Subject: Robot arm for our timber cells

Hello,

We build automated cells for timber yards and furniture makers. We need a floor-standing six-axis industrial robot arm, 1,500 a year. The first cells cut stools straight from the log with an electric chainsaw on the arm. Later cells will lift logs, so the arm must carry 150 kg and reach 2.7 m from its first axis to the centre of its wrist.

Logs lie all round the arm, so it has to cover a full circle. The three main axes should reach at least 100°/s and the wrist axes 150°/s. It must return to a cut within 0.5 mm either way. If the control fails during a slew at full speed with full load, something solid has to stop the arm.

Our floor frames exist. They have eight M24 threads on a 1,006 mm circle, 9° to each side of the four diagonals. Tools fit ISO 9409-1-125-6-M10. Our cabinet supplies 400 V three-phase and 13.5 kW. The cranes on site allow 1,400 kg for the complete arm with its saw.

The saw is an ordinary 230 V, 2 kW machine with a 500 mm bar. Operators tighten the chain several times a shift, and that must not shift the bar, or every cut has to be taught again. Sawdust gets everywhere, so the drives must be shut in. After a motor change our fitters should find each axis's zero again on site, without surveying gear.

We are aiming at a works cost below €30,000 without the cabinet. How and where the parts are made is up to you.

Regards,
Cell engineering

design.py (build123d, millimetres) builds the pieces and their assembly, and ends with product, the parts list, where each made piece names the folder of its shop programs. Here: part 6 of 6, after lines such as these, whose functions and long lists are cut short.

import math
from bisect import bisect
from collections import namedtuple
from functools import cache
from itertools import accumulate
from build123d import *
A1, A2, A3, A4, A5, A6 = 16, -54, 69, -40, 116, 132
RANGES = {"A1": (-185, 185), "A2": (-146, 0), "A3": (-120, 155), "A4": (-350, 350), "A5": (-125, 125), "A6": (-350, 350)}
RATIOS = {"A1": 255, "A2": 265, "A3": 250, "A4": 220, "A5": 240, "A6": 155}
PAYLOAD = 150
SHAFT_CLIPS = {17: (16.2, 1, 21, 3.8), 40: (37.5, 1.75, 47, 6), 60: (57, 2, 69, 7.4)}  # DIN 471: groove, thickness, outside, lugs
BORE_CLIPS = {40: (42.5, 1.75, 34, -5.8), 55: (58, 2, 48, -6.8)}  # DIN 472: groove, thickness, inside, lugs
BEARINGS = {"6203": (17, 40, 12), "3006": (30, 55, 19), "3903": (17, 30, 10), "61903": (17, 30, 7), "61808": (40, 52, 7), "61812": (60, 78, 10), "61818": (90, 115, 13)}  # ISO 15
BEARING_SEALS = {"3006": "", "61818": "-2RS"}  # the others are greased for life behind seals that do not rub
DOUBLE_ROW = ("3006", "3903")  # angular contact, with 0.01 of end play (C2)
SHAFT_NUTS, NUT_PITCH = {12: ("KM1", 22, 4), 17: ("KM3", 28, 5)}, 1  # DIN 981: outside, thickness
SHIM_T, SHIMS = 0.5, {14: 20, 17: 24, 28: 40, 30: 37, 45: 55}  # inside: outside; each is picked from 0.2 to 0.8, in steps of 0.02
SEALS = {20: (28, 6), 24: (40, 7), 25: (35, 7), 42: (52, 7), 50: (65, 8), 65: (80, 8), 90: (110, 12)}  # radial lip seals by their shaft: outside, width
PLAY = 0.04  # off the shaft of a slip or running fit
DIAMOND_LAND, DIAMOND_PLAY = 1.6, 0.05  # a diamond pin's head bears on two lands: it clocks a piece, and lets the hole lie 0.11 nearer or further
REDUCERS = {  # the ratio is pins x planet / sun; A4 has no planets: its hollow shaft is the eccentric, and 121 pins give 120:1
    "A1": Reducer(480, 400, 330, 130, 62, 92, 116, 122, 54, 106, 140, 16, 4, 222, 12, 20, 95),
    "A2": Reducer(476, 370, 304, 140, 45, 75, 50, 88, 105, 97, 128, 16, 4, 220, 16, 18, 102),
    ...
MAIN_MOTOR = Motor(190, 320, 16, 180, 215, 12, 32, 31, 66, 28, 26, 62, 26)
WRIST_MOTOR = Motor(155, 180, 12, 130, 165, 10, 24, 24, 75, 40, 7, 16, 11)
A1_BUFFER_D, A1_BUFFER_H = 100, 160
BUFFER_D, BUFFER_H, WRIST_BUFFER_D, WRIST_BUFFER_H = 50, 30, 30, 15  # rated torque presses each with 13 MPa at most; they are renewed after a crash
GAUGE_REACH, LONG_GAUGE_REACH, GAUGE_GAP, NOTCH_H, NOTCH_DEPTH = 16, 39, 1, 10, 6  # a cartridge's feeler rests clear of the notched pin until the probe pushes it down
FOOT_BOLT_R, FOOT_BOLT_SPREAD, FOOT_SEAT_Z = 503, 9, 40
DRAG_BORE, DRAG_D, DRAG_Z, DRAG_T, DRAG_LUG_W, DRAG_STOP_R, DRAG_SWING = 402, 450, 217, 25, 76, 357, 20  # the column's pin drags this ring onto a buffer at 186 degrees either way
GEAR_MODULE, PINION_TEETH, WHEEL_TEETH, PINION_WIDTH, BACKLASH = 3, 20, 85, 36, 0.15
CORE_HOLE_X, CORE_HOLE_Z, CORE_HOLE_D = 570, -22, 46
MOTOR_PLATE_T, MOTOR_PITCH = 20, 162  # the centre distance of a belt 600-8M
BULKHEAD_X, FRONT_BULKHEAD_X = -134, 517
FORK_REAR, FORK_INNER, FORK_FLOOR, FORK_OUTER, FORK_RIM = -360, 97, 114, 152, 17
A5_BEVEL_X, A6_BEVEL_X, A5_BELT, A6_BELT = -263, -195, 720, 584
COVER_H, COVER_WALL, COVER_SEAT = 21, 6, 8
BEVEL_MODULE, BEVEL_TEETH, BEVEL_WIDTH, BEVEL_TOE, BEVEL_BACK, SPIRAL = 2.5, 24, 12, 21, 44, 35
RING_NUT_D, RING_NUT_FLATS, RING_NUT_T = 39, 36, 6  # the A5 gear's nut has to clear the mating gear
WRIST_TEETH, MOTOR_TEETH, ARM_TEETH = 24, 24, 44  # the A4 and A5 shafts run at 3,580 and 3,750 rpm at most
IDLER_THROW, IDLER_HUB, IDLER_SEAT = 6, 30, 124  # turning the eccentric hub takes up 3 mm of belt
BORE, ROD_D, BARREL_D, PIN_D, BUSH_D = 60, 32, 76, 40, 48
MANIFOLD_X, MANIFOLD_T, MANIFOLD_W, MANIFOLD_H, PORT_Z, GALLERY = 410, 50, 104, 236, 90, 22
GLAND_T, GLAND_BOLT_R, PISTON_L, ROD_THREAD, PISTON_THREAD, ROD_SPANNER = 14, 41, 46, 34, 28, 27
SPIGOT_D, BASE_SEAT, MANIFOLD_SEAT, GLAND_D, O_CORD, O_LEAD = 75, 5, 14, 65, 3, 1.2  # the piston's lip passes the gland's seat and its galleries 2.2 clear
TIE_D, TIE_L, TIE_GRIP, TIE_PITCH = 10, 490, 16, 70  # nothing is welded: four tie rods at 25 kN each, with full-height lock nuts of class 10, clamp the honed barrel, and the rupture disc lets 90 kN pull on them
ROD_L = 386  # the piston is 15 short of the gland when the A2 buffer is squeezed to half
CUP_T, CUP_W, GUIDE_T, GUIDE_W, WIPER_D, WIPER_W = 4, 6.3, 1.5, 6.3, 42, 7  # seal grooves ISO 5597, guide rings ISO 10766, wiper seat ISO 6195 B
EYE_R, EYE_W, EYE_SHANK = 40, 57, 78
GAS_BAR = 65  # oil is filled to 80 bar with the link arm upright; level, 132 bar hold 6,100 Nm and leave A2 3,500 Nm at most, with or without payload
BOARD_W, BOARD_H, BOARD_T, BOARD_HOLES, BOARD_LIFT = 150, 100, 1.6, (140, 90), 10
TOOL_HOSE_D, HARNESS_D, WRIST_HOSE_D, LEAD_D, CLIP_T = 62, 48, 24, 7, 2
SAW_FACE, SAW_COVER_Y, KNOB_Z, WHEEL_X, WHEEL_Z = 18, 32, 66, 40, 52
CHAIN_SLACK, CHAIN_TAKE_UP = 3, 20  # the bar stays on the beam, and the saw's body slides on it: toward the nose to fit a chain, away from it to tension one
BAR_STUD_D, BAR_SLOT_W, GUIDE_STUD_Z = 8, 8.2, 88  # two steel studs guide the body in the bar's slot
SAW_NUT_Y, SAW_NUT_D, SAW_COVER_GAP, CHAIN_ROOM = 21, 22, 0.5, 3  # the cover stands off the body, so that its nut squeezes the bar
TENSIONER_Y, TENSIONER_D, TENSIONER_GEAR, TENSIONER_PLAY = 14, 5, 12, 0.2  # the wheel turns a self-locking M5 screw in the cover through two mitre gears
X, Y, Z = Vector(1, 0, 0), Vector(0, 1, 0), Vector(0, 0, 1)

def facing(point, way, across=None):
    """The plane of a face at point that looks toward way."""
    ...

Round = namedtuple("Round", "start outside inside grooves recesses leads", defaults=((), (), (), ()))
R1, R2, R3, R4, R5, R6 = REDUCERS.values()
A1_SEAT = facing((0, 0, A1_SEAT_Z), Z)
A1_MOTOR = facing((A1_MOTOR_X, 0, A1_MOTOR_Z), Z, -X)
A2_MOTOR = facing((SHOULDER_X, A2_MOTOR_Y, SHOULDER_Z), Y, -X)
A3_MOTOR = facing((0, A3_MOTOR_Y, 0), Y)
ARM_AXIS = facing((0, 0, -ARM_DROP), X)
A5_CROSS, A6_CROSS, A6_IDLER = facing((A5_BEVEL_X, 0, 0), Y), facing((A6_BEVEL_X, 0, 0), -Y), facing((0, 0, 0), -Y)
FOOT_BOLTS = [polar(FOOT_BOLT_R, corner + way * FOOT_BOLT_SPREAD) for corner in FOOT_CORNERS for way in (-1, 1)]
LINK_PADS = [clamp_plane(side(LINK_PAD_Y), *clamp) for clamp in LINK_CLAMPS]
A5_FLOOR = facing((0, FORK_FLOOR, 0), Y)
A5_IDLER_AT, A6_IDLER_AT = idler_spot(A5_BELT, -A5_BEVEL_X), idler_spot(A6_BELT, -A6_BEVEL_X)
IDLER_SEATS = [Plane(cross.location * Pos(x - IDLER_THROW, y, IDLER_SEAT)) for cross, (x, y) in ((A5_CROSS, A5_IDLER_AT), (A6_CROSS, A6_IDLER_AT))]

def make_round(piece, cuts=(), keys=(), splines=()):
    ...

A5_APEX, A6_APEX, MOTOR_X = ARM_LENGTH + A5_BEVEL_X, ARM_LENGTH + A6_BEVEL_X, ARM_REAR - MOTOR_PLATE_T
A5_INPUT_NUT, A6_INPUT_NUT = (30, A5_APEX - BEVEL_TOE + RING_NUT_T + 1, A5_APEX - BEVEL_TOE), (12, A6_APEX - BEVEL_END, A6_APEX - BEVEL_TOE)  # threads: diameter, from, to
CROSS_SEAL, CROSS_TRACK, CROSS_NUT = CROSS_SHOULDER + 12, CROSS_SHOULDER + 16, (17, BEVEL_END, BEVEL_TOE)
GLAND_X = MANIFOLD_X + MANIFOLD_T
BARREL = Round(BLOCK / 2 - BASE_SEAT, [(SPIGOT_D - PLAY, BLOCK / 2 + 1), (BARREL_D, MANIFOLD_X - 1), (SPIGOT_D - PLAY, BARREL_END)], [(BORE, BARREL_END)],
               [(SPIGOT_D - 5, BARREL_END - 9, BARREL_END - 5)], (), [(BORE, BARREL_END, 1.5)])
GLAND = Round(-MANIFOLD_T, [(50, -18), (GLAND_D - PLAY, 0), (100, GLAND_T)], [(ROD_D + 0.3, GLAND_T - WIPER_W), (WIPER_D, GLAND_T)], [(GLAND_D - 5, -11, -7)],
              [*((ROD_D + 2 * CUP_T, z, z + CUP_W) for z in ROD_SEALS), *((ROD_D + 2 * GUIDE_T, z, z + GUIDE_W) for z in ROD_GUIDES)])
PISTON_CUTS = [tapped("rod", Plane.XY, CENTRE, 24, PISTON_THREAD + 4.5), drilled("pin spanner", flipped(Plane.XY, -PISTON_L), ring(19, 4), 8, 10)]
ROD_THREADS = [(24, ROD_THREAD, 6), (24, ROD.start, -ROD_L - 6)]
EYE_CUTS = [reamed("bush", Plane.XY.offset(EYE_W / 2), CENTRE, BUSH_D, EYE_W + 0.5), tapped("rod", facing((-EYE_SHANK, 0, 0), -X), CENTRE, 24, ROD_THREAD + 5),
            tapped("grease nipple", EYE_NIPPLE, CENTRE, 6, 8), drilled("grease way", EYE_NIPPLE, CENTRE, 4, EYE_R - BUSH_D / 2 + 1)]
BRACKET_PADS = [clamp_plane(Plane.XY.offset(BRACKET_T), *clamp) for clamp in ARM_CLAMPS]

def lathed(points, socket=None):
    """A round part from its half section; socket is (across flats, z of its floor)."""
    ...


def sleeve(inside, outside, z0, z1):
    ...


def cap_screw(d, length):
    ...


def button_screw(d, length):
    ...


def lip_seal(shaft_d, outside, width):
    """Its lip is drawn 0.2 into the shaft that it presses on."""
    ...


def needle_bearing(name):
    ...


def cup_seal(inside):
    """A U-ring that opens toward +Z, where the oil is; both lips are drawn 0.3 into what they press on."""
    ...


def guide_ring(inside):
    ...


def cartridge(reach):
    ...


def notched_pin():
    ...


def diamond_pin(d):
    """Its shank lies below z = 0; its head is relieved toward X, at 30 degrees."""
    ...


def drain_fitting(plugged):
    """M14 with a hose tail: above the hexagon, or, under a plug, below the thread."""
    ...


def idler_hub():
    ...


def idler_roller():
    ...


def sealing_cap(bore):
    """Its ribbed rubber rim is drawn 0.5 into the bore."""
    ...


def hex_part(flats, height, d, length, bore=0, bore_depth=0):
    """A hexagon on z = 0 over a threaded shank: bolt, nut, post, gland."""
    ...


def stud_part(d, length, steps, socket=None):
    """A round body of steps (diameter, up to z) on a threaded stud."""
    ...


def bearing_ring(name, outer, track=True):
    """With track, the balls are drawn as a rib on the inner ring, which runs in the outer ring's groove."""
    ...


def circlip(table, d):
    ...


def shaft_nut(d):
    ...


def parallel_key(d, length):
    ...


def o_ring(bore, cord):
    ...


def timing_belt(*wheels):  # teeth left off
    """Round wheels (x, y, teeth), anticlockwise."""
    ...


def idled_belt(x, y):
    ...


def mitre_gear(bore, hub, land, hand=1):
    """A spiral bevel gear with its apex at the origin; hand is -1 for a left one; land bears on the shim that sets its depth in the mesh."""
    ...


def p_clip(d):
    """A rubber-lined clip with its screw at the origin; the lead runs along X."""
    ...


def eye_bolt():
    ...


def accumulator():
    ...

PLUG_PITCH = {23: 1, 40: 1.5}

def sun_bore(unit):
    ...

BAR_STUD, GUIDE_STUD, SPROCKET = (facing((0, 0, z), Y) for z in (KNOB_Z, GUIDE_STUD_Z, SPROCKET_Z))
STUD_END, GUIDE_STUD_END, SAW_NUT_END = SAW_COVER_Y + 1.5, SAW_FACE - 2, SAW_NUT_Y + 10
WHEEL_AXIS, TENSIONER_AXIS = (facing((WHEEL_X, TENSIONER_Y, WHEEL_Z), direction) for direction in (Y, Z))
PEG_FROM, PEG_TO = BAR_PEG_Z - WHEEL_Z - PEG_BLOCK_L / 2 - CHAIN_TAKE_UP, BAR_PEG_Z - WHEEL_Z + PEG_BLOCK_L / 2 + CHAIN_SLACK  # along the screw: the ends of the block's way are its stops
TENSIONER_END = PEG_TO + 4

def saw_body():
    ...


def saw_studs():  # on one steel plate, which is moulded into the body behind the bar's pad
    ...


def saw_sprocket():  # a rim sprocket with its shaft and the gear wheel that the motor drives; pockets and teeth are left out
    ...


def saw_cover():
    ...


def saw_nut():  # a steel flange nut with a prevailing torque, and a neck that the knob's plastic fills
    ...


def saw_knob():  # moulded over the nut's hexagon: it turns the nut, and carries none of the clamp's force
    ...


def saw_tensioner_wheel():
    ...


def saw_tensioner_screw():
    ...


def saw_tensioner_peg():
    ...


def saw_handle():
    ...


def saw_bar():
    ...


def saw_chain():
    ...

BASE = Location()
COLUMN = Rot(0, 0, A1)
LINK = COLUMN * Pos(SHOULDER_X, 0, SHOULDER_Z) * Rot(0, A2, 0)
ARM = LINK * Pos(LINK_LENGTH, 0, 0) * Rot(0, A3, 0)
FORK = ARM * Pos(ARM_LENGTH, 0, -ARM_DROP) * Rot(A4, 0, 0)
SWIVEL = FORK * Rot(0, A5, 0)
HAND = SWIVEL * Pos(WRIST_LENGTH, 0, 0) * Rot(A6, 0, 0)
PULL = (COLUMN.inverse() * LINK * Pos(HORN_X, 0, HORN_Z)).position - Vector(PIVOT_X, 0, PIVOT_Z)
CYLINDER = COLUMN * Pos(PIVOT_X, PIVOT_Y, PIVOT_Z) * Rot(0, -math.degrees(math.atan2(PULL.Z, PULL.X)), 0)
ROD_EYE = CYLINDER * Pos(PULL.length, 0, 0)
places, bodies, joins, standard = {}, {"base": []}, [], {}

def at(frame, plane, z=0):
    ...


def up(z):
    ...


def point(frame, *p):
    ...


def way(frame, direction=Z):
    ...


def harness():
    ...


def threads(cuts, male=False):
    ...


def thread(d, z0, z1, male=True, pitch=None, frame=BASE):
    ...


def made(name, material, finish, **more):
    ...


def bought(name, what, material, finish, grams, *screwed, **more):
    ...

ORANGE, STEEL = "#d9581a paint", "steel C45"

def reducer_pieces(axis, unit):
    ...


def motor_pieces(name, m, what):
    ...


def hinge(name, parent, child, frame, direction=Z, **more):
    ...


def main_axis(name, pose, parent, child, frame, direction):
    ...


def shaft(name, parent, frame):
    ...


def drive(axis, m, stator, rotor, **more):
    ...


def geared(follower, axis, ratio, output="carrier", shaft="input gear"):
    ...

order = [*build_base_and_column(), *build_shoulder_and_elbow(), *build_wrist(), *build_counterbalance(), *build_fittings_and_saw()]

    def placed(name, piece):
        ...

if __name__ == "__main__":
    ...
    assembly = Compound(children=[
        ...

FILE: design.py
        *placed("Key 6x4x16", parallel_key(30, 16)),  # Key 6x4x16
        *placed("Bevel gear 14", mitre_gear(14, 30, 24)),  # Bevel gear 14
        *placed("Shaft nut 12", shaft_nut(12)),  # Shaft nut 12
        *placed("Shaft nut 17", shaft_nut(17)),  # Shaft nut 17
        *placed("Shim 14", sleeve(14, SHIMS[14], 0, SHIM_T)),  # Shim 14
        *placed("Shim 17", sleeve(17, SHIMS[17], 0, SHIM_T)),  # Shim 17
        *placed("Shim 28", sleeve(28, SHIMS[28], 0, SHIM_T)),  # Shim 28
        *placed("Shim 30", sleeve(30, SHIMS[30], 0, SHIM_T)),  # Shim 30
        *placed("Shim 45", sleeve(45, SHIMS[45], 0, SHIM_T)),  # Shim 45
        *placed("Bore circlip 55", circlip(BORE_CLIPS, 55)),  # Bore circlip 55
        *placed("Bevel gear 30", mitre_gear(30, 42, 37)),  # Bevel gear 30
        *placed("Needle bearing HK1712", needle_bearing("HK1712")),  # Needle bearing HK1712
        *placed("Bearing 6203 inner", bearing_ring("6203", outer=False, track=False)),  # Bearing 6203 inner
        *placed("Bearing 6203 outer", bearing_ring("6203", outer=True, track=False)),  # Bearing 6203 outer
        *placed("Bore circlip 40", circlip(BORE_CLIPS, 40)),  # Bore circlip 40
        *placed("A5 wrist belt", idled_belt(*A5_IDLER_AT)),  # A5 wrist belt
        *placed("Washer M8", sleeve(8.4, 16, 0, 1.6)),  # Washer M8
        *placed("Idler hub", idler_hub()),  # Idler hub
        *placed("Idler roller", idler_roller()),  # Idler roller
        *placed("Bearing 61818 inner", bearing_ring("61818", outer=False)),  # Bearing 61818 inner
        *placed("Bearing 61818 outer", bearing_ring("61818", outer=True)),  # Bearing 61818 outer
        *placed("A6 wrist belt", idled_belt(*A6_IDLER_AT)),  # A6 wrist belt
        *placed("Key 8x5x18", parallel_key(60, 18)),  # Key 8x5x18
        *placed("Button screw M5x12", button_screw(5, 12)),  # Button screw M5x12
        *placed("Shaft circlip 60", circlip(SHAFT_CLIPS, 60)),  # Shaft circlip 60
        *placed("Arm belt", timing_belt((0, 0, ARM_TEETH), (MOTOR_PITCH, 0, MOTOR_TEETH))),  # Arm belt
        *placed("Jack bolt", hex_part(10, 4, 6, 25)),  # Jack bolt
        *placed("Sealing cap 26", sealing_cap(sun_bore(R6))),  # Sealing cap 26
        *placed("O-ring 60x3", o_ring(GLAND.grooves[0][0], O_CORD)),  # O-ring 60x3
        *placed("O-ring 70x3", o_ring(BARREL.grooves[0][0], O_CORD)),  # O-ring 70x3
        *placed("Tie rod", make_round(Round(0, [(TIE_D, TIE_L)]))),  # Tie rod
        *placed("Rod seal", cup_seal(ROD_D)),  # Rod seal
        *placed("Piston seal", cup_seal(BORE - 2 * CUP_T)),  # Piston seal
        *placed("Rod wiper", lip_seal(ROD_D, WIPER_D, WIPER_W)),  # Rod wiper
        *placed("Rod guide ring", guide_ring(ROD_D)),  # Rod guide ring
        *placed("Piston guide ring", guide_ring(BORE - 2 * (GUIDE_T + PLAY))),  # Piston guide ring
        *placed("Breather", stud_part(14, 10, [(19, 5), (15, 14)])),  # Breather
        *placed("Core hole cap", sealing_cap(CORE_HOLE_D)),  # Core hole cap
        *placed("Cover plug", stud_part(18, COVER_WALL, [(30, 2)], (8, -3))),  # Cover plug
        *placed("Hole plug", lathed([(0, -8), (3.8, -8), (4.55, -7), (4.55, 0), (6, 0), (6, 1.5), (0, 1.5)])),  # Hole plug
        *placed("Accumulator", accumulator()),  # Accumulator
        *placed("Grease nipple", stud_part(6, 5.5, [(8, 3), (4.5, 6), (6.5, 10)])),  # Grease nipple
        *placed("Rupture disc", stud_part(14, 10, [(19, 4)], (6, -2))),  # Rupture disc
        *placed("Filling valve", stud_part(14, 10, [(19, 7), (15, 16)])),  # Filling valve
        *placed("Pressure gauge", stud_part(14, 10, [(19, 10), (50, 32), (52, 36)])),  # Pressure gauge
        *placed("Shaft circlip 40", circlip(SHAFT_CLIPS, 40)),  # Shaft circlip 40
        *placed("Lifting eye", eye_bolt()),  # Lifting eye
        *placed("Long hood post", hex_part(13, 71, 6, 10, 6, 12)),  # Long hood post
        *placed("Short hood post", hex_part(13, 35, 6, 10, 6, 12)),  # Short hood post
        *placed("Hood washer", sleeve(6.4, 18, 0, 1.6)),  # Hood washer
        *placed("Standoff", sleeve(3, 4.2, 0, BOARD_LIFT)),  # Standoff
        *placed("Blanking plug", stud_part(20, 6, [(24, 3)], (8, -1))),  # Blanking plug
        *placed("Cable gland M32", hex_part(36, 24, 32, 6, 18, 30)),  # Cable gland M32
        *placed("Cable gland M20", hex_part(24, 24, 20, 6, 9, 30)),  # Cable gland M20
        *placed("Oil plug", stud_part(18, 12, [(23, 4)], (8, -4))),  # Oil plug
        *placed("Zeroing cartridge", cartridge(GAUGE_REACH)),  # Zeroing cartridge
        *placed("Long zeroing cartridge", cartridge(LONG_GAUGE_REACH)),  # Long zeroing cartridge
        *placed("Notched pin", notched_pin()),  # Notched pin
        *placed("Drain nipple", drain_fitting(plugged=False)),  # Drain nipple
        *placed("Drain plug", drain_fitting(plugged=True)),  # Drain plug
        *placed("Hose clip", p_clip(WRIST_HOSE_D)),  # Hose clip
        *placed("Lead clip", p_clip(LEAD_D)),  # Lead clip
        *placed("Diamond pin 10x20", diamond_pin(10)),  # Diamond pin 10x20
        *placed("Saw body", saw_body()),  # Saw body
        *placed("Saw cover", saw_cover()),  # Saw cover
        *placed("Saw handle", saw_handle()),  # Saw handle
        *placed("Saw bar", saw_bar()),  # Saw bar
        *placed("Saw chain", saw_chain()),  # Saw chain
        *placed("Saw studs", saw_studs()),  # Saw studs
        *placed("Saw sprocket", saw_sprocket()),  # Saw sprocket
        *placed("Saw nut", saw_nut()),  # Saw nut
        *placed("Saw knob", saw_knob()),  # Saw knob
        *placed("Saw tensioner wheel", saw_tensioner_wheel()),  # Saw tensioner wheel
        *placed("Saw tensioner screw", saw_tensioner_screw()),  # Saw tensioner screw
        *placed("Saw tensioner peg", saw_tensioner_peg()),  # Saw tensioner peg
        *placed("Washer M10", sleeve(10.5, 20, 0, 2)),  # Washer M10
        *placed("Lock nut M10", hex_part(16, 11.4, 10, 0, 10, 11.4)),  # Lock nut M10
        *placed("Screw M3x6", cap_screw(3, 6)),  # Screw M3x6
        *placed("Screw M4x10", cap_screw(4, 10)),  # Screw M4x10
        *placed("Screw M5x16", cap_screw(5, 16)),  # Screw M5x16
        *placed("Screw M5x30", cap_screw(5, 30)),  # Screw M5x30
        *placed("Screw M6x14", cap_screw(6, 14)),  # Screw M6x14
        *placed("Screw M6x16", cap_screw(6, 16)),  # Screw M6x16
        *placed("Screw M6x20", cap_screw(6, 20)),  # Screw M6x20
        *placed("Screw M6x80", cap_screw(6, 80)),  # Screw M6x80
        *placed("Screw M8x16", cap_screw(8, 16)),  # Screw M8x16
        *placed("Screw M8x25", cap_screw(8, 25)),  # Screw M8x25
        *placed("Screw M8x30", cap_screw(8, 30)),  # Screw M8x30
        *placed("Screw M8x35", cap_screw(8, 35)),  # Screw M8x35
        *placed("Screw M8x40", cap_screw(8, 40)),  # Screw M8x40
        *placed("Screw M8x90", cap_screw(8, 90)),  # Screw M8x90
        *placed("Screw M10x25", cap_screw(10, 25)),  # Screw M10x25
        *placed("Screw M10x30", cap_screw(10, 30)),  # Screw M10x30
        *placed("Screw M10x65", cap_screw(10, 65)),  # Screw M10x65
        *placed("Screw M12x30", cap_screw(12, 30)),  # Screw M12x30
        *placed("Screw M12x35", cap_screw(12, 35)),  # Screw M12x35
        *placed("Screw M12x40", cap_screw(12, 40)),  # Screw M12x40
        *placed("Screw M12x50", cap_screw(12, 50)),  # Screw M12x50
        *placed("Screw M12x110", cap_screw(12, 110)),  # Screw M12x110
        *placed("Screw M16x55", cap_screw(16, 55)),  # Screw M16x55
        *placed("Screw M16x60", cap_screw(16, 60)),  # Screw M16x60
        *placed("Screw M16x140", cap_screw(16, 140)),  # Screw M16x140
    ])

    pieces = [
        *(made(name, "ductile iron", ORANGE) for name in ("Base frame", "Rotating column", "Link arm")),
        *(made(name, "aluminium A356", ORANGE) for name in ("Forearm", "Wrist fork", "Swivel housing", "A5 cover", "A6 cover")),
        *(made(name, "aluminium 6061-T6", ORANGE) for name in ("Motor plate", "Wrist housing")),
        made("Skirt", "ABS", "#3a3a38 plastic"),
        made("Motor slide", "mild steel S235", ORANGE),
        *(made(name, "structural steel S355", "blackened steel") for name in ("A5 clamp ring", "Wrist clamp ring")),
        made("Drag ring", "wear steel 450 HB", "blackened steel"),
        *(made(name, "mild steel S235", "black paint") for name in ("Connector panel", "Stop arc", "Hose bracket")),
        *(made(name, "mild steel S235", "zinc steel") for name in ("Pulley washer", "Bearing retainer", "Gauge holder")),
        made("Crush sleeve", "stainless steel 303", "stainless steel"),
        made("A1 pinion", "case-hardening steel 16MnCr5", "steel"),
        made("A6 input shaft", "case-hardening steel 16MnCr5", "steel", threads=[thread(*A6_INPUT_NUT, pitch=NUT_PITCH)]),
        *(made(name, "alloy steel 42CrMo4", "steel") for name in ("A4 shaft", "A5 shaft", "A6 shaft")),
        *(made(name, "alloy steel 42CrMo4", "steel", threads=[thread(*nut, pitch=NUT_PITCH)]) for name, nut in (("A5 input shaft", A5_INPUT_NUT), ("Cross shaft", CROSS_NUT))),
        made("Ring nut", STEEL, "steel", threads=[thread(A5_INPUT_NUT[0], 0, RING_NUT_T, False, NUT_PITCH)]),
        *(made(name, STEEL, "steel") for name in ("Cable tube", "Input sleeve", "Cross sleeve", "A4 coupling", "A5 coupling", "A6 coupling")),
        *(made(name, "aluminium 7075-T6", "aluminium") for name in ("Wrist pulley", "Motor pulley", "A4 pulley", "A5 pulley")),
        *(made(name, "alloy steel 42CrMo4", "blackened steel") for name in ("Tool flange", "Pivot pin", "Eye pin", "Stop pin")),
        *(made(name, "structural steel S355", "black paint") for name in ("Cylinder base", "Cylinder barrel", "Manifold")),
        made("Gland", "ductile iron", "blackened steel"),
        made("Piston", "ductile iron", "steel", threads=threads(PISTON_CUTS)),
        made("Piston rod", "alloy steel 42CrMo4", "chrome", threads=[thread(*end) for end in ROD_THREADS]),
        made("Rod eye", STEEL, "blackened steel", threads=threads(EYE_CUTS)),
        *(made(name, "phosphor bronze", "bronze") for name in ("Pivot bush", "Eye bush")),
        made("Hood", "ABS", "black plastic"),
        made("Converter box", "aluminium 6063-T6", "#80858c paint"),
        *(made(name, "aluminium 5052-H32", "#80858c paint") for name in ("Front lid", "Rear lid")),
        made("Converter board", "FR4", "green plastic"),
        made("Adapter disc", "aluminium 6061-T6", "#cbc2a0 paint"),
        *(made(name, "aluminium 6061-T6", "aluminium") for name in ("Adapter stub", "Adapter beam", "Bar spacer", "Clamp riser")),
        *(piece for axis, unit in REDUCERS.items() for piece in reducer_pieces(axis, unit)),
        *motor_pieces("Main motor", MAIN_MOTOR, "AC servomotor 400 V 8.2 kW, 26 Nm at 3000 rpm, 1.15 Nm/A, 5500 rpm at most, with resolver and 24 V brake, on A1 and A2 with an oil-tight flange"),
        *motor_pieces("Wrist motor", WRIST_MOTOR, "AC servomotor 400 V 2.8 kW, 7 Nm at 3800 rpm, 0.85 Nm/A, 7000 rpm at most, with resolver and 24 V brake"),
        *({f"Bearing {name} {race}": {"bought": "BEARING 6203"}} if name == "6203" else
          bought(f"Bearing {name} {race}", f"{'double-row angular-contact' if name in DOUBLE_ROW else 'deep-groove'} ball bearing {name}{BEARING_SEALS.get(name, '-2RZ')}, {d} x {D} x {b}", "bearing steel 100Cr6", "steel", (D * D - d * d) * b / 480)
          for name, (d, D, b) in BEARINGS.items() for race in ("inner", "outer")),
        bought("Needle bearing HK1712", "drawn-cup needle bearing HK1712", "bearing steel 100Cr6", "steel", 12),
        *(bought(f"Idler {part}", "toothed belt tensioner 24-8M-20 with sealed bearings on an eccentric hub", STEEL, "steel", grams) for part, grams in (("hub", 130), ("roller", 260))),
        *(bought(f"Sealing cap {d}", f"rubber-cased end cap {d} x 7", "rubber NBR", "black rubber", d / 4) for d in (sun_bore(R2), sun_bore(R6))),
        bought("Grease nipple", "grease nipple DIN 71412 A M6", STEEL, "zinc steel", 3, thread(6, 0, -5.5)),
        *(bought(name, f"hardened and ground spiral mitre gear, {hand} hand, module 2.5, 24 teeth, bore {name[-2:]} with keyway", "case-hardening steel 16MnCr5", "steel", 220)
          for name, hand in (("Bevel gear 14", "right"), ("Bevel gear 17", "right"), ("Bevel gear 30", "right"), ("Left bevel gear 17", "left"))),
        *(bought(f"Shaft nut {d}", f"slotted lock nut DIN 981 {size}, M{d} x {NUT_PITCH}", STEEL, "steel", d - 5, thread(d, 0, t, False, NUT_PITCH)) for d, (size, _, t) in SHAFT_NUTS.items()),
        *(bought(f"Shim {d}", f"ground shim washer {d} x {D} x {SHIM_T}, in graded thicknesses", "spring steel", "steel", (D * D - d * d) / 325) for d, D in SHIMS.items()),
        *(bought(name, f"timing belt HTD {size}", "rubber CR", "black rubber", 70) for name, size in (("Arm belt", "600-8M-20"), ("A5 wrist belt", f"{A5_BELT}-8M-20"), ("A6 wrist belt", f"{A6_BELT}-8M-20"))),
        *(bought(f"Shaft seal {d}", f"radial shaft seal DIN 3760 {d} x {D} x {b}", "rubber FKM", "black rubber", 0.4 * d) for d, (D, b) in SEALS.items()),
        bought("Rod seal", "hydraulic rod U-ring 32 x 40 x 5.7, 400 bar", "TPU", "blue plastic", 3),
        bought("Piston seal", "hydraulic piston U-ring 60 x 52 x 5.7, 400 bar", "TPU", "blue plastic", 4),
        bought("Rod wiper", "metal-cased rod wiper seal 32 x 42 x 7", "rubber NBR", "black rubber", 10),
        *(bought(f"{part} guide ring", f"split guide ring {size} x 6.1, bronze-filled PTFE", "PTFE", "brown plastic", 4, flexible=True) for part, size in (("Rod", "32 x 35"), ("Piston", "60 x 57"))),
        bought("Breather", "sintered breather filter M14 x 1.5", "sintered bronze", "bronze", 25, thread(14, 0, -10)),
        bought("Core hole cap", f"ribbed sealing cap for a cored hole of {CORE_HOLE_D}", "rubber EPDM", "black rubber", 8),
        bought("Cover plug", "flat-headed screw plug M18 x 1.5", STEEL, ORANGE, 20, thread(18, 0, -COVER_WALL)),
        bought("Hole plug", "sealing plug for a hole of 8", "rubber EPDM", "black rubber", 1),
        bought("Drain nipple", "hose nipple M14 x 1.5 with sealing ring", STEEL, "zinc steel", 30, thread(14, 0, -10)),
        bought("Drain plug", "bulkhead hose fitting M14 x 1.5 with magnetic drain plug", STEEL, "zinc steel", 45, thread(14, 0, -10)),
        {f"O-ring {size}": {"bought": f"ORING {size}", "material": "rubber NBR"} for size in ("60x3", "70x3")},
        bought("Tie rod", f"stud bolt M{TIE_D} x {TIE_L}, 10.9, threaded at both ends", "alloy steel 42CrMo4", "blackened steel", 300, thread(TIE_D, 0, TIE_GRIP), thread(TIE_D, TIE_L, TIE_L - 30)),
        bought("Accumulator", f"diaphragm accumulator 0.85 l, 330 bar, nitrogen at {GAS_BAR} bar", STEEL, "black paint", 3400, thread(18, 0, -14)),
        bought("Pressure gauge", "pressure gauge 50 mm, 400 bar, M14 x 1.5", "stainless steel 304", "stainless steel", 150, thread(14, 0, -10)),
        bought("Filling valve", "hydraulic test coupling M14 x 1.5 with seal and cap", STEEL, "zinc steel", 40, thread(14, 0, -10)),
        bought("Rupture disc", "sealing screw plug M14 x 1.5 with rupture disc, 250 bar", STEEL, "zinc steel", 20, thread(14, 0, -10)),
        bought("Oil plug", "magnetic screw plug DIN 908 M18 x 1.5 with sealing ring", STEEL, ORANGE, 35, thread(18, 0, -12)),
        *(bought(name, f"gauge cartridge M8 with cap, feeler {reach} long", STEEL, "zinc steel", 30, thread(8, 0, -8)) for name, reach in (("Zeroing cartridge", GAUGE_REACH), ("Long zeroing cartridge", LONG_GAUGE_REACH))),
        bought("Notched pin", "hardened and ground reference pin 8 x 16 with a V-notch for a gauge cartridge", STEEL, "steel", 6),
        bought("Buffer", f"polyurethane stop buffer {BUFFER_D} x {BUFFER_H}, 92 Shore A, on a steel base with an M10 stud", "TPU", "black rubber", 120, thread(10, 0, -12)),
        bought("A1 buffer", f"polyurethane crash buffer {A1_BUFFER_D} x {A1_BUFFER_H}, 92 Shore A, 6 kJ, with a steel striking plate and an M16 stud", "TPU", "black rubber", 2400, thread(16, 0, -22)),
        bought("Wrist buffer", f"polyurethane stop buffer {WRIST_BUFFER_D} x {WRIST_BUFFER_H}, 92 Shore A, on a steel base with an M6 stud", "TPU", "black rubber", 25, thread(6, 0, -8)),
        bought("Lifting eye", "swivel eye bolt M16, 1,500 kg in any direction", "alloy steel 42CrMo4", "blackened steel", 300, thread(16, 0, -24)),
        *(bought(name, f"rubber-lined P-clip DIN 3016 for {d} mm", "mild steel S235", "black rubber", d) for name, d in (("Hose clip", WRIST_HOSE_D), ("Lead clip", LEAD_D))),
        bought("Pinion washer", "hardened shaft-end washer 13 x 40 x 8", STEEL, "blackened steel", 70),
        bought("Hood washer", "wide washer DIN 9021 M6", STEEL, "blackened steel", 3),
        bought("Foot washer", "washer 25 x 44 x 4", STEEL, "zinc steel", 32),
        bought("Foot bolt", "hexagon anchor bolt M24, 8.8", STEEL, "zinc steel", 400, thread(24, -20, -FOOT_SEAT_Z - 4)),  # drawn down to the floor only
        *(bought(f"{size} hood post", f"hexagon post M6 x {length}, male and female", STEEL, "zinc steel", length, thread(6, 0, -10), thread(6, length, length - 12, False)) for size, length in (("Long", 71), ("Short", 35))),
        *(bought(name, f"hinged clamp for a {d} mm corrugated hose", "PA6", "black plastic", 90) for name, d in (("Hose clamp", TOOL_HOSE_D), ("Harness clamp", HARNESS_D))),
        bought("Hose end clamp", f"hinged end clamp for a {TOOL_HOSE_D} mm corrugated hose, with a strain-relief insert for a lead of {LEAD_D} mm", "PA6", "black plastic", 170),
        bought("Motor socket", "heavy-duty connector 24 B, bulkhead housing with 690 V modular inserts, 70 A for the main motors", "aluminium A380", "grey paint", 350),
        *(bought(f"{kind} socket", f"keyed round panel connector M23, {poles}", "zinc", "nickel", 60, thread(20, 0, -8)) for kind, poles in (("Data", "12 signal poles"), ("Tool", "2 poles and earth, 16 A 250 V"))),
        *(bought(f"{kind} plug", f"keyed angled {kind.lower()} connector M{d}, {rating}", "zinc", "dark grey paint", grams, thread(d, 1, 10, False, PLUG_PITCH[d]))
          for kind, d, rating, grams in (("Main power", 40, "70 A 630 V", 380), ("Power", 23, "30 A 630 V", 110), ("Resolver", 23, "12 poles", 110))),
        *(bought(f"Cable gland M{d}", f"cable gland M{d} x 1.5 for {what}", "PA6", "grey plastic", d, thread(d, 0, -6)) for d, what in ((32, "six cables of 6 mm"), (20, "one cable of 9 mm"))),
        bought("Blanking plug", "blanking plug M20 x 1.5", "PA6", "dark grey plastic", 4, thread(20, 0, -6)),

        *(bought(f"Saw {part}", "electric chainsaw 230 V 2 kW, 500 mm bar", *rest) for part, *rest in (
            ("body", "PA6-GF30", "#e2dfd0 plastic", 3900), ("cover", "PA6-GF30", "#e8702a plastic", 200),
            ("handle", "PA6-GF30", "black plastic", 200), ("bar", STEEL, "#d0d0cc paint", 900), ("chain", STEEL, "blackened steel", 300),
            ("studs", STEEL, "zinc steel", 51, thread(BAR_STUD_D, STUD_END, SAW_FACE, frame=BAR_STUD.location)), ("sprocket", "case-hardening steel 16MnCr5", "steel", 128),
            ("nut", STEEL, "zinc steel", 13, thread(BAR_STUD_D, SAW_NUT_Y, SAW_NUT_END, False, frame=BAR_STUD.location)), ("knob", "PA6-GF30", "#e8702a plastic", 14),
            ("tensioner wheel", STEEL, "#e8702a paint", 12), ("tensioner screw", STEEL, "steel", 10, thread(TENSIONER_D, TENSIONER_END, PEG_FROM, frame=TENSIONER_AXIS.location)),
            ("tensioner peg", STEEL, "steel", 36, thread(TENSIONER_D, PEG_FROM + CHAIN_TAKE_UP, PEG_TO - CHAIN_SLACK, False, frame=TENSIONER_AXIS.location)))),
        {"Dowel 8x20": {"bought": "ISO2338 8x20"}},
        *(bought(f"Diamond pin {d}x20", f"hardened and ground diamond dowel pin {d} x 20, shank {d} s6, head {d - DIAMOND_PLAY} with lands of {DIAMOND_LAND}", "bearing steel 100Cr6", "steel", grams) for d, grams in ((8, 6), (10, 10))),
        {f"Washer M{d}": {"bought": f"ISO7089 M{d}"} for d in (8, 10)},
        {"Nut M6": {"bought": "ISO4032 M6"}, "Jack bolt": {"bought": "ISO4017 M6x25"}, "Lock nut M10": {"bought": "ISO7040 M10"}, "Standoff": {"bought": "STANDOFF M3x10"}},
        {f"Button screw {size}": {"bought": f"ISO7380 {size}", "finish": "blackened steel"} for size in ("M5x12", "M6x12")},
        standard,
    ]
    inner_axis = at(FORK, facing((A5_BEVEL_X - BEVEL_BACK, 0, 0), X))
    product = {
        "name": "Six-axis industrial robot arm with chainsaw",
        "yearly": 1500,
        "pieces": {name: entry for piece in pieces for name, entry in piece.items()},
        "bodies": bodies,
        "joins": joins,  # the fixed faces of gear rooms, covers and lids close on a film of flange sealant, which is no piece here
        "joints": [
            main_axis("A1", A1, "base", "column", at(BASE, A1_SEAT, R1.front), Z),
            main_axis("A2", A2, "column", "link", LINK, Y),
            main_axis("A3", A3, "link", "arm", ARM, Y),
            main_axis("A4", A4, "arm", "fork", FORK * Pos(FORK_REAR, 0, 0), X),
            main_axis("A5", A5, "fork", "swivel", SWIVEL, Y),
            main_axis("A6", A6, "swivel", "hand", HAND, X),
            shaft("A1 centre gear", "column", at(COLUMN, A1_SEAT, R1.front)),
            shaft("A1 rotor", "column", at(COLUMN, A1_MOTOR)),
            shaft("A2 rotor", "column", at(COLUMN, A2_MOTOR)),
            shaft("A3 rotor", "arm", at(ARM, A3_MOTOR)),
            shaft("A4 shaft", "arm", at(ARM, ARM_AXIS, BULKHEAD_X)),
            shaft("A4 rotor", "arm", at(ARM * up(MOTOR_PITCH), ARM_AXIS, MOTOR_X)),
            shaft("A5 input", "fork", at(FORK, A5_FLOOR)),
            shaft("A5 cross shaft", "fork", at(FORK, A5_CROSS, BEVEL_BACK)),
            shaft("A5 shaft", "fork", inner_axis),
            shaft("A5 rotor", "arm", at(ARM * up(-MOTOR_PITCH), ARM_AXIS, MOTOR_X)),
            shaft("A6 input", "swivel", at(SWIVEL, facing((BEVEL_BACK, 0, 0), X))),
            shaft("A6 idler", "swivel", at(SWIVEL, A6_IDLER, BEVEL_BACK)),
            shaft("A6 cross shaft", "fork", at(FORK, A6_CROSS, BEVEL_BACK)),
            shaft("A6 shaft", "fork", inner_axis),  # it runs in the A5 shaft, and its rotor in the motor on the forearm, all on one axis
            hinge("drag ring", "base", "drag ring", up(DRAG_Z + DRAG_T / 2), range=[-DRAG_SWING, DRAG_SWING]),
            *(shaft(f"{axis} belt roller", "fork", at(FORK, seat) * Pos(IDLER_THROW, 0, 13)) for axis, seat in zip(("A5", "A6"), IDLER_SEATS)),
            hinge("cylinder swing", "column", "cylinder", CYLINDER, Y),
            {"name": "rod stroke", "type": "slide", "on": "cylinder", "moves": "rod", "at": point(CYLINDER, GLAND_X, 0, 0), "axis": way(CYLINDER, X),
             "range": [BARREL.start + PISTON_L + ROD_L + EYE_SHANK - PULL.length, MANIFOLD_X + ROD_L + EYE_SHANK - PULL.length]},
        ],
        "followers": [{"joint": "drag ring", "between": ["Drag ring-1", "Stop pin-1"], "pushed": True}],
        "stops": [{"joint": "drag ring", "at": way * DRAG_SWING, "between": ["Drag ring-1", f"A1 buffer-{k}"]} for k, way in ((1, -1), (2, 1))],
        "loops": [{"between": ["rod", "link"], "at": point(ROD_EYE), "axis": way(ROD_EYE, Y)}],
        "couples": [
            geared("A1 centre gear", "A1", RATIOS["A1"] * PINION_TEETH / WHEEL_TEETH),
            {"follows": "A1 rotor", "drive": "A1 centre gear", "ratio": -WHEEL_TEETH / PINION_TEETH, "between": ["A1 pinion-1", "A1 reducer input gear-1"]},
            geared("A2 rotor", "A2", RATIOS["A2"]),
            geared("A3 rotor", "A3", -RATIOS["A3"]),
            geared("A4 shaft", "A4", -RATIOS["A4"] * MOTOR_TEETH / ARM_TEETH, shaft="eccentric shaft"),
            {"follows": "A4 rotor", "drive": "A4 shaft", "between": ["Motor pulley-1", "A4 pulley-1"], "belt": "Arm belt-1"},
            geared("A5 input", "A5", -RATIOS["A5"] * MOTOR_TEETH / ARM_TEETH, "end cover"),
            {"follows": "A5 cross shaft", "drive": "A5 input", "between": ["Wrist pulley-1", "Wrist pulley-2"], "belt": "A5 wrist belt-1"},
            {"follows": "A5 shaft", "drive": "A5 cross shaft", "ratio": 1, "between": ["Bevel gear 30-1", "Left bevel gear 17-1"]},
            {"follows": "A5 rotor", "drive": "A5 shaft", "between": ["Motor pulley-2", "A5 pulley-1"], "belt": "Arm belt-2"},
            geared("A6 input", "A6", RATIOS["A6"]),
            {"follows": "A6 idler", "drive": "A6 input", "ratio": -1, "between": ["Left bevel gear 17-3", "Bevel gear 17-1"]},
            {"follows": "A6 cross shaft", "drive": "A6 idler", "between": ["Wrist pulley-3", "Wrist pulley-4"], "belt": "A6 wrist belt-1"},
            {"follows": "A6 shaft", "drive": "A6 cross shaft", "ratio": 1, "between": ["Bevel gear 14-1", "Left bevel gear 17-2"]},
        ],
        "drives": [
            *(drive(f"A{k}", MAIN_MOTOR, f"Main motor stator-{k}", f"Main motor rotor-{k}") for k in (1, 2, 3)),
            drive("A4", WRIST_MOTOR, "Wrist motor stator-1", "Wrist motor rotor-1"),
            drive("A5", WRIST_MOTOR, "Wrist motor stator-2", "Wrist motor rotor-2", **{"with": "A4"}),
            drive("A6", WRIST_MOTOR, "Wrist motor stator-3", "Wrist motor hollow rotor-1", **{"with": "A4"}),  # this motor turns with A5 as well
        ],
        "tools": [{"on": "Tool flange-1", "at": point(HAND), "payload_kg": PAYLOAD}],
        # Rails, all from the cabinet (3 x 400 V, 13.5 kVA, 25 A fuses), whose two-channel stop circuit cuts the amplifiers, the brakes' supply and the saw:
        #   motor phases, one amplifier an axis, by the motor socket: A1 to A3 23 A (54 A peak) on 4 x 4 mm2; A4 to A6 8 A (19 A peak) on 4 x 1.5 mm2;
        #     at the axes' top speeds, which are short-time duty, the motors induce 365 V at most; all cables are made for 360 degrees of twist a metre, and A1 gives them 265;
        #   brakes, 24 V, 1 A each, from the brake outputs, on a pair in each motor's power cable;
        #   converter board, 24 V, 0.3 A, and its RS-485 pair, in the data cable from the data socket; the board has a 1 A fuse and a diode against reversal, and makes 12, 5 and 3.3 V;
        #   resolver and winding sensor of A1 to A6: a converter, an exciter and a screened cable each, from the board's J1 to J6 to the plug on the motor's end;
        #   saw, 230 V, 9 A, from its contactor, 10 A breaker and 30 mA residual-current device, on 3 x 1 mm2 from the tool socket through the outer hose;
        #   earth, 10 mm2, from the panel's stud to a screw on the column and one in the link arm; the forearm has it through its four motors' cables.
        # The saw's lead lies outside the wrist, and is heat-set into two retractile spirals: from the cuff on the forearm to the fork, and from the fork to the adapter disc.
        # Each holds 2.6 m and draws out to 1.1 m; wound round the wrist at the ends of A4, or of A5 and A6, it needs 1.0 m. Nothing grips a spiral between its ends.
        "cables": harness(),
        "order": order,
        "show": [
            {"move": {"A2": -8, "A3": 3}, "seconds": 0.8},
            {"move": {"A2": 7, "A3": 5, "A4": -8, "A6": -10}, "seconds": 1.4},
            {"move": {"A2": -14, "A3": 8, "A4": 0, "A6": 0}, "seconds": 1},
            {"move": {"A1": -40, "A2": -30, "A3": 20, "A4": 40, "A5": -130, "A6": -132}, "seconds": 1.6},
            {"move": {"A1": -16, "A2": -4, "A3": 28, "A4": 40, "A5": -125, "A6": -42}, "seconds": 1.2},
            {"move": {axis: 0 for axis in RANGES}, "seconds": 1.6},
        ],
        "stands": False,
        "mounted": ["Base frame-1", *(f"Foot bolt-{k + 1}" for k in range(len(FOOT_BOLTS)))],
        "spec": {"grams": 1_255_000,
                 "volts": 400, "watts": 13500, "mates": [["Tool flange-1", "PCD 125"]],
                 "loads": [{"in": "Cylinder barrel-1", "bar": 250}, {"on": "Tool flange-1", "newtons": round(9.81 * PAYLOAD), "way": [0, 0, -1], "at": point(HAND)}]},
    }
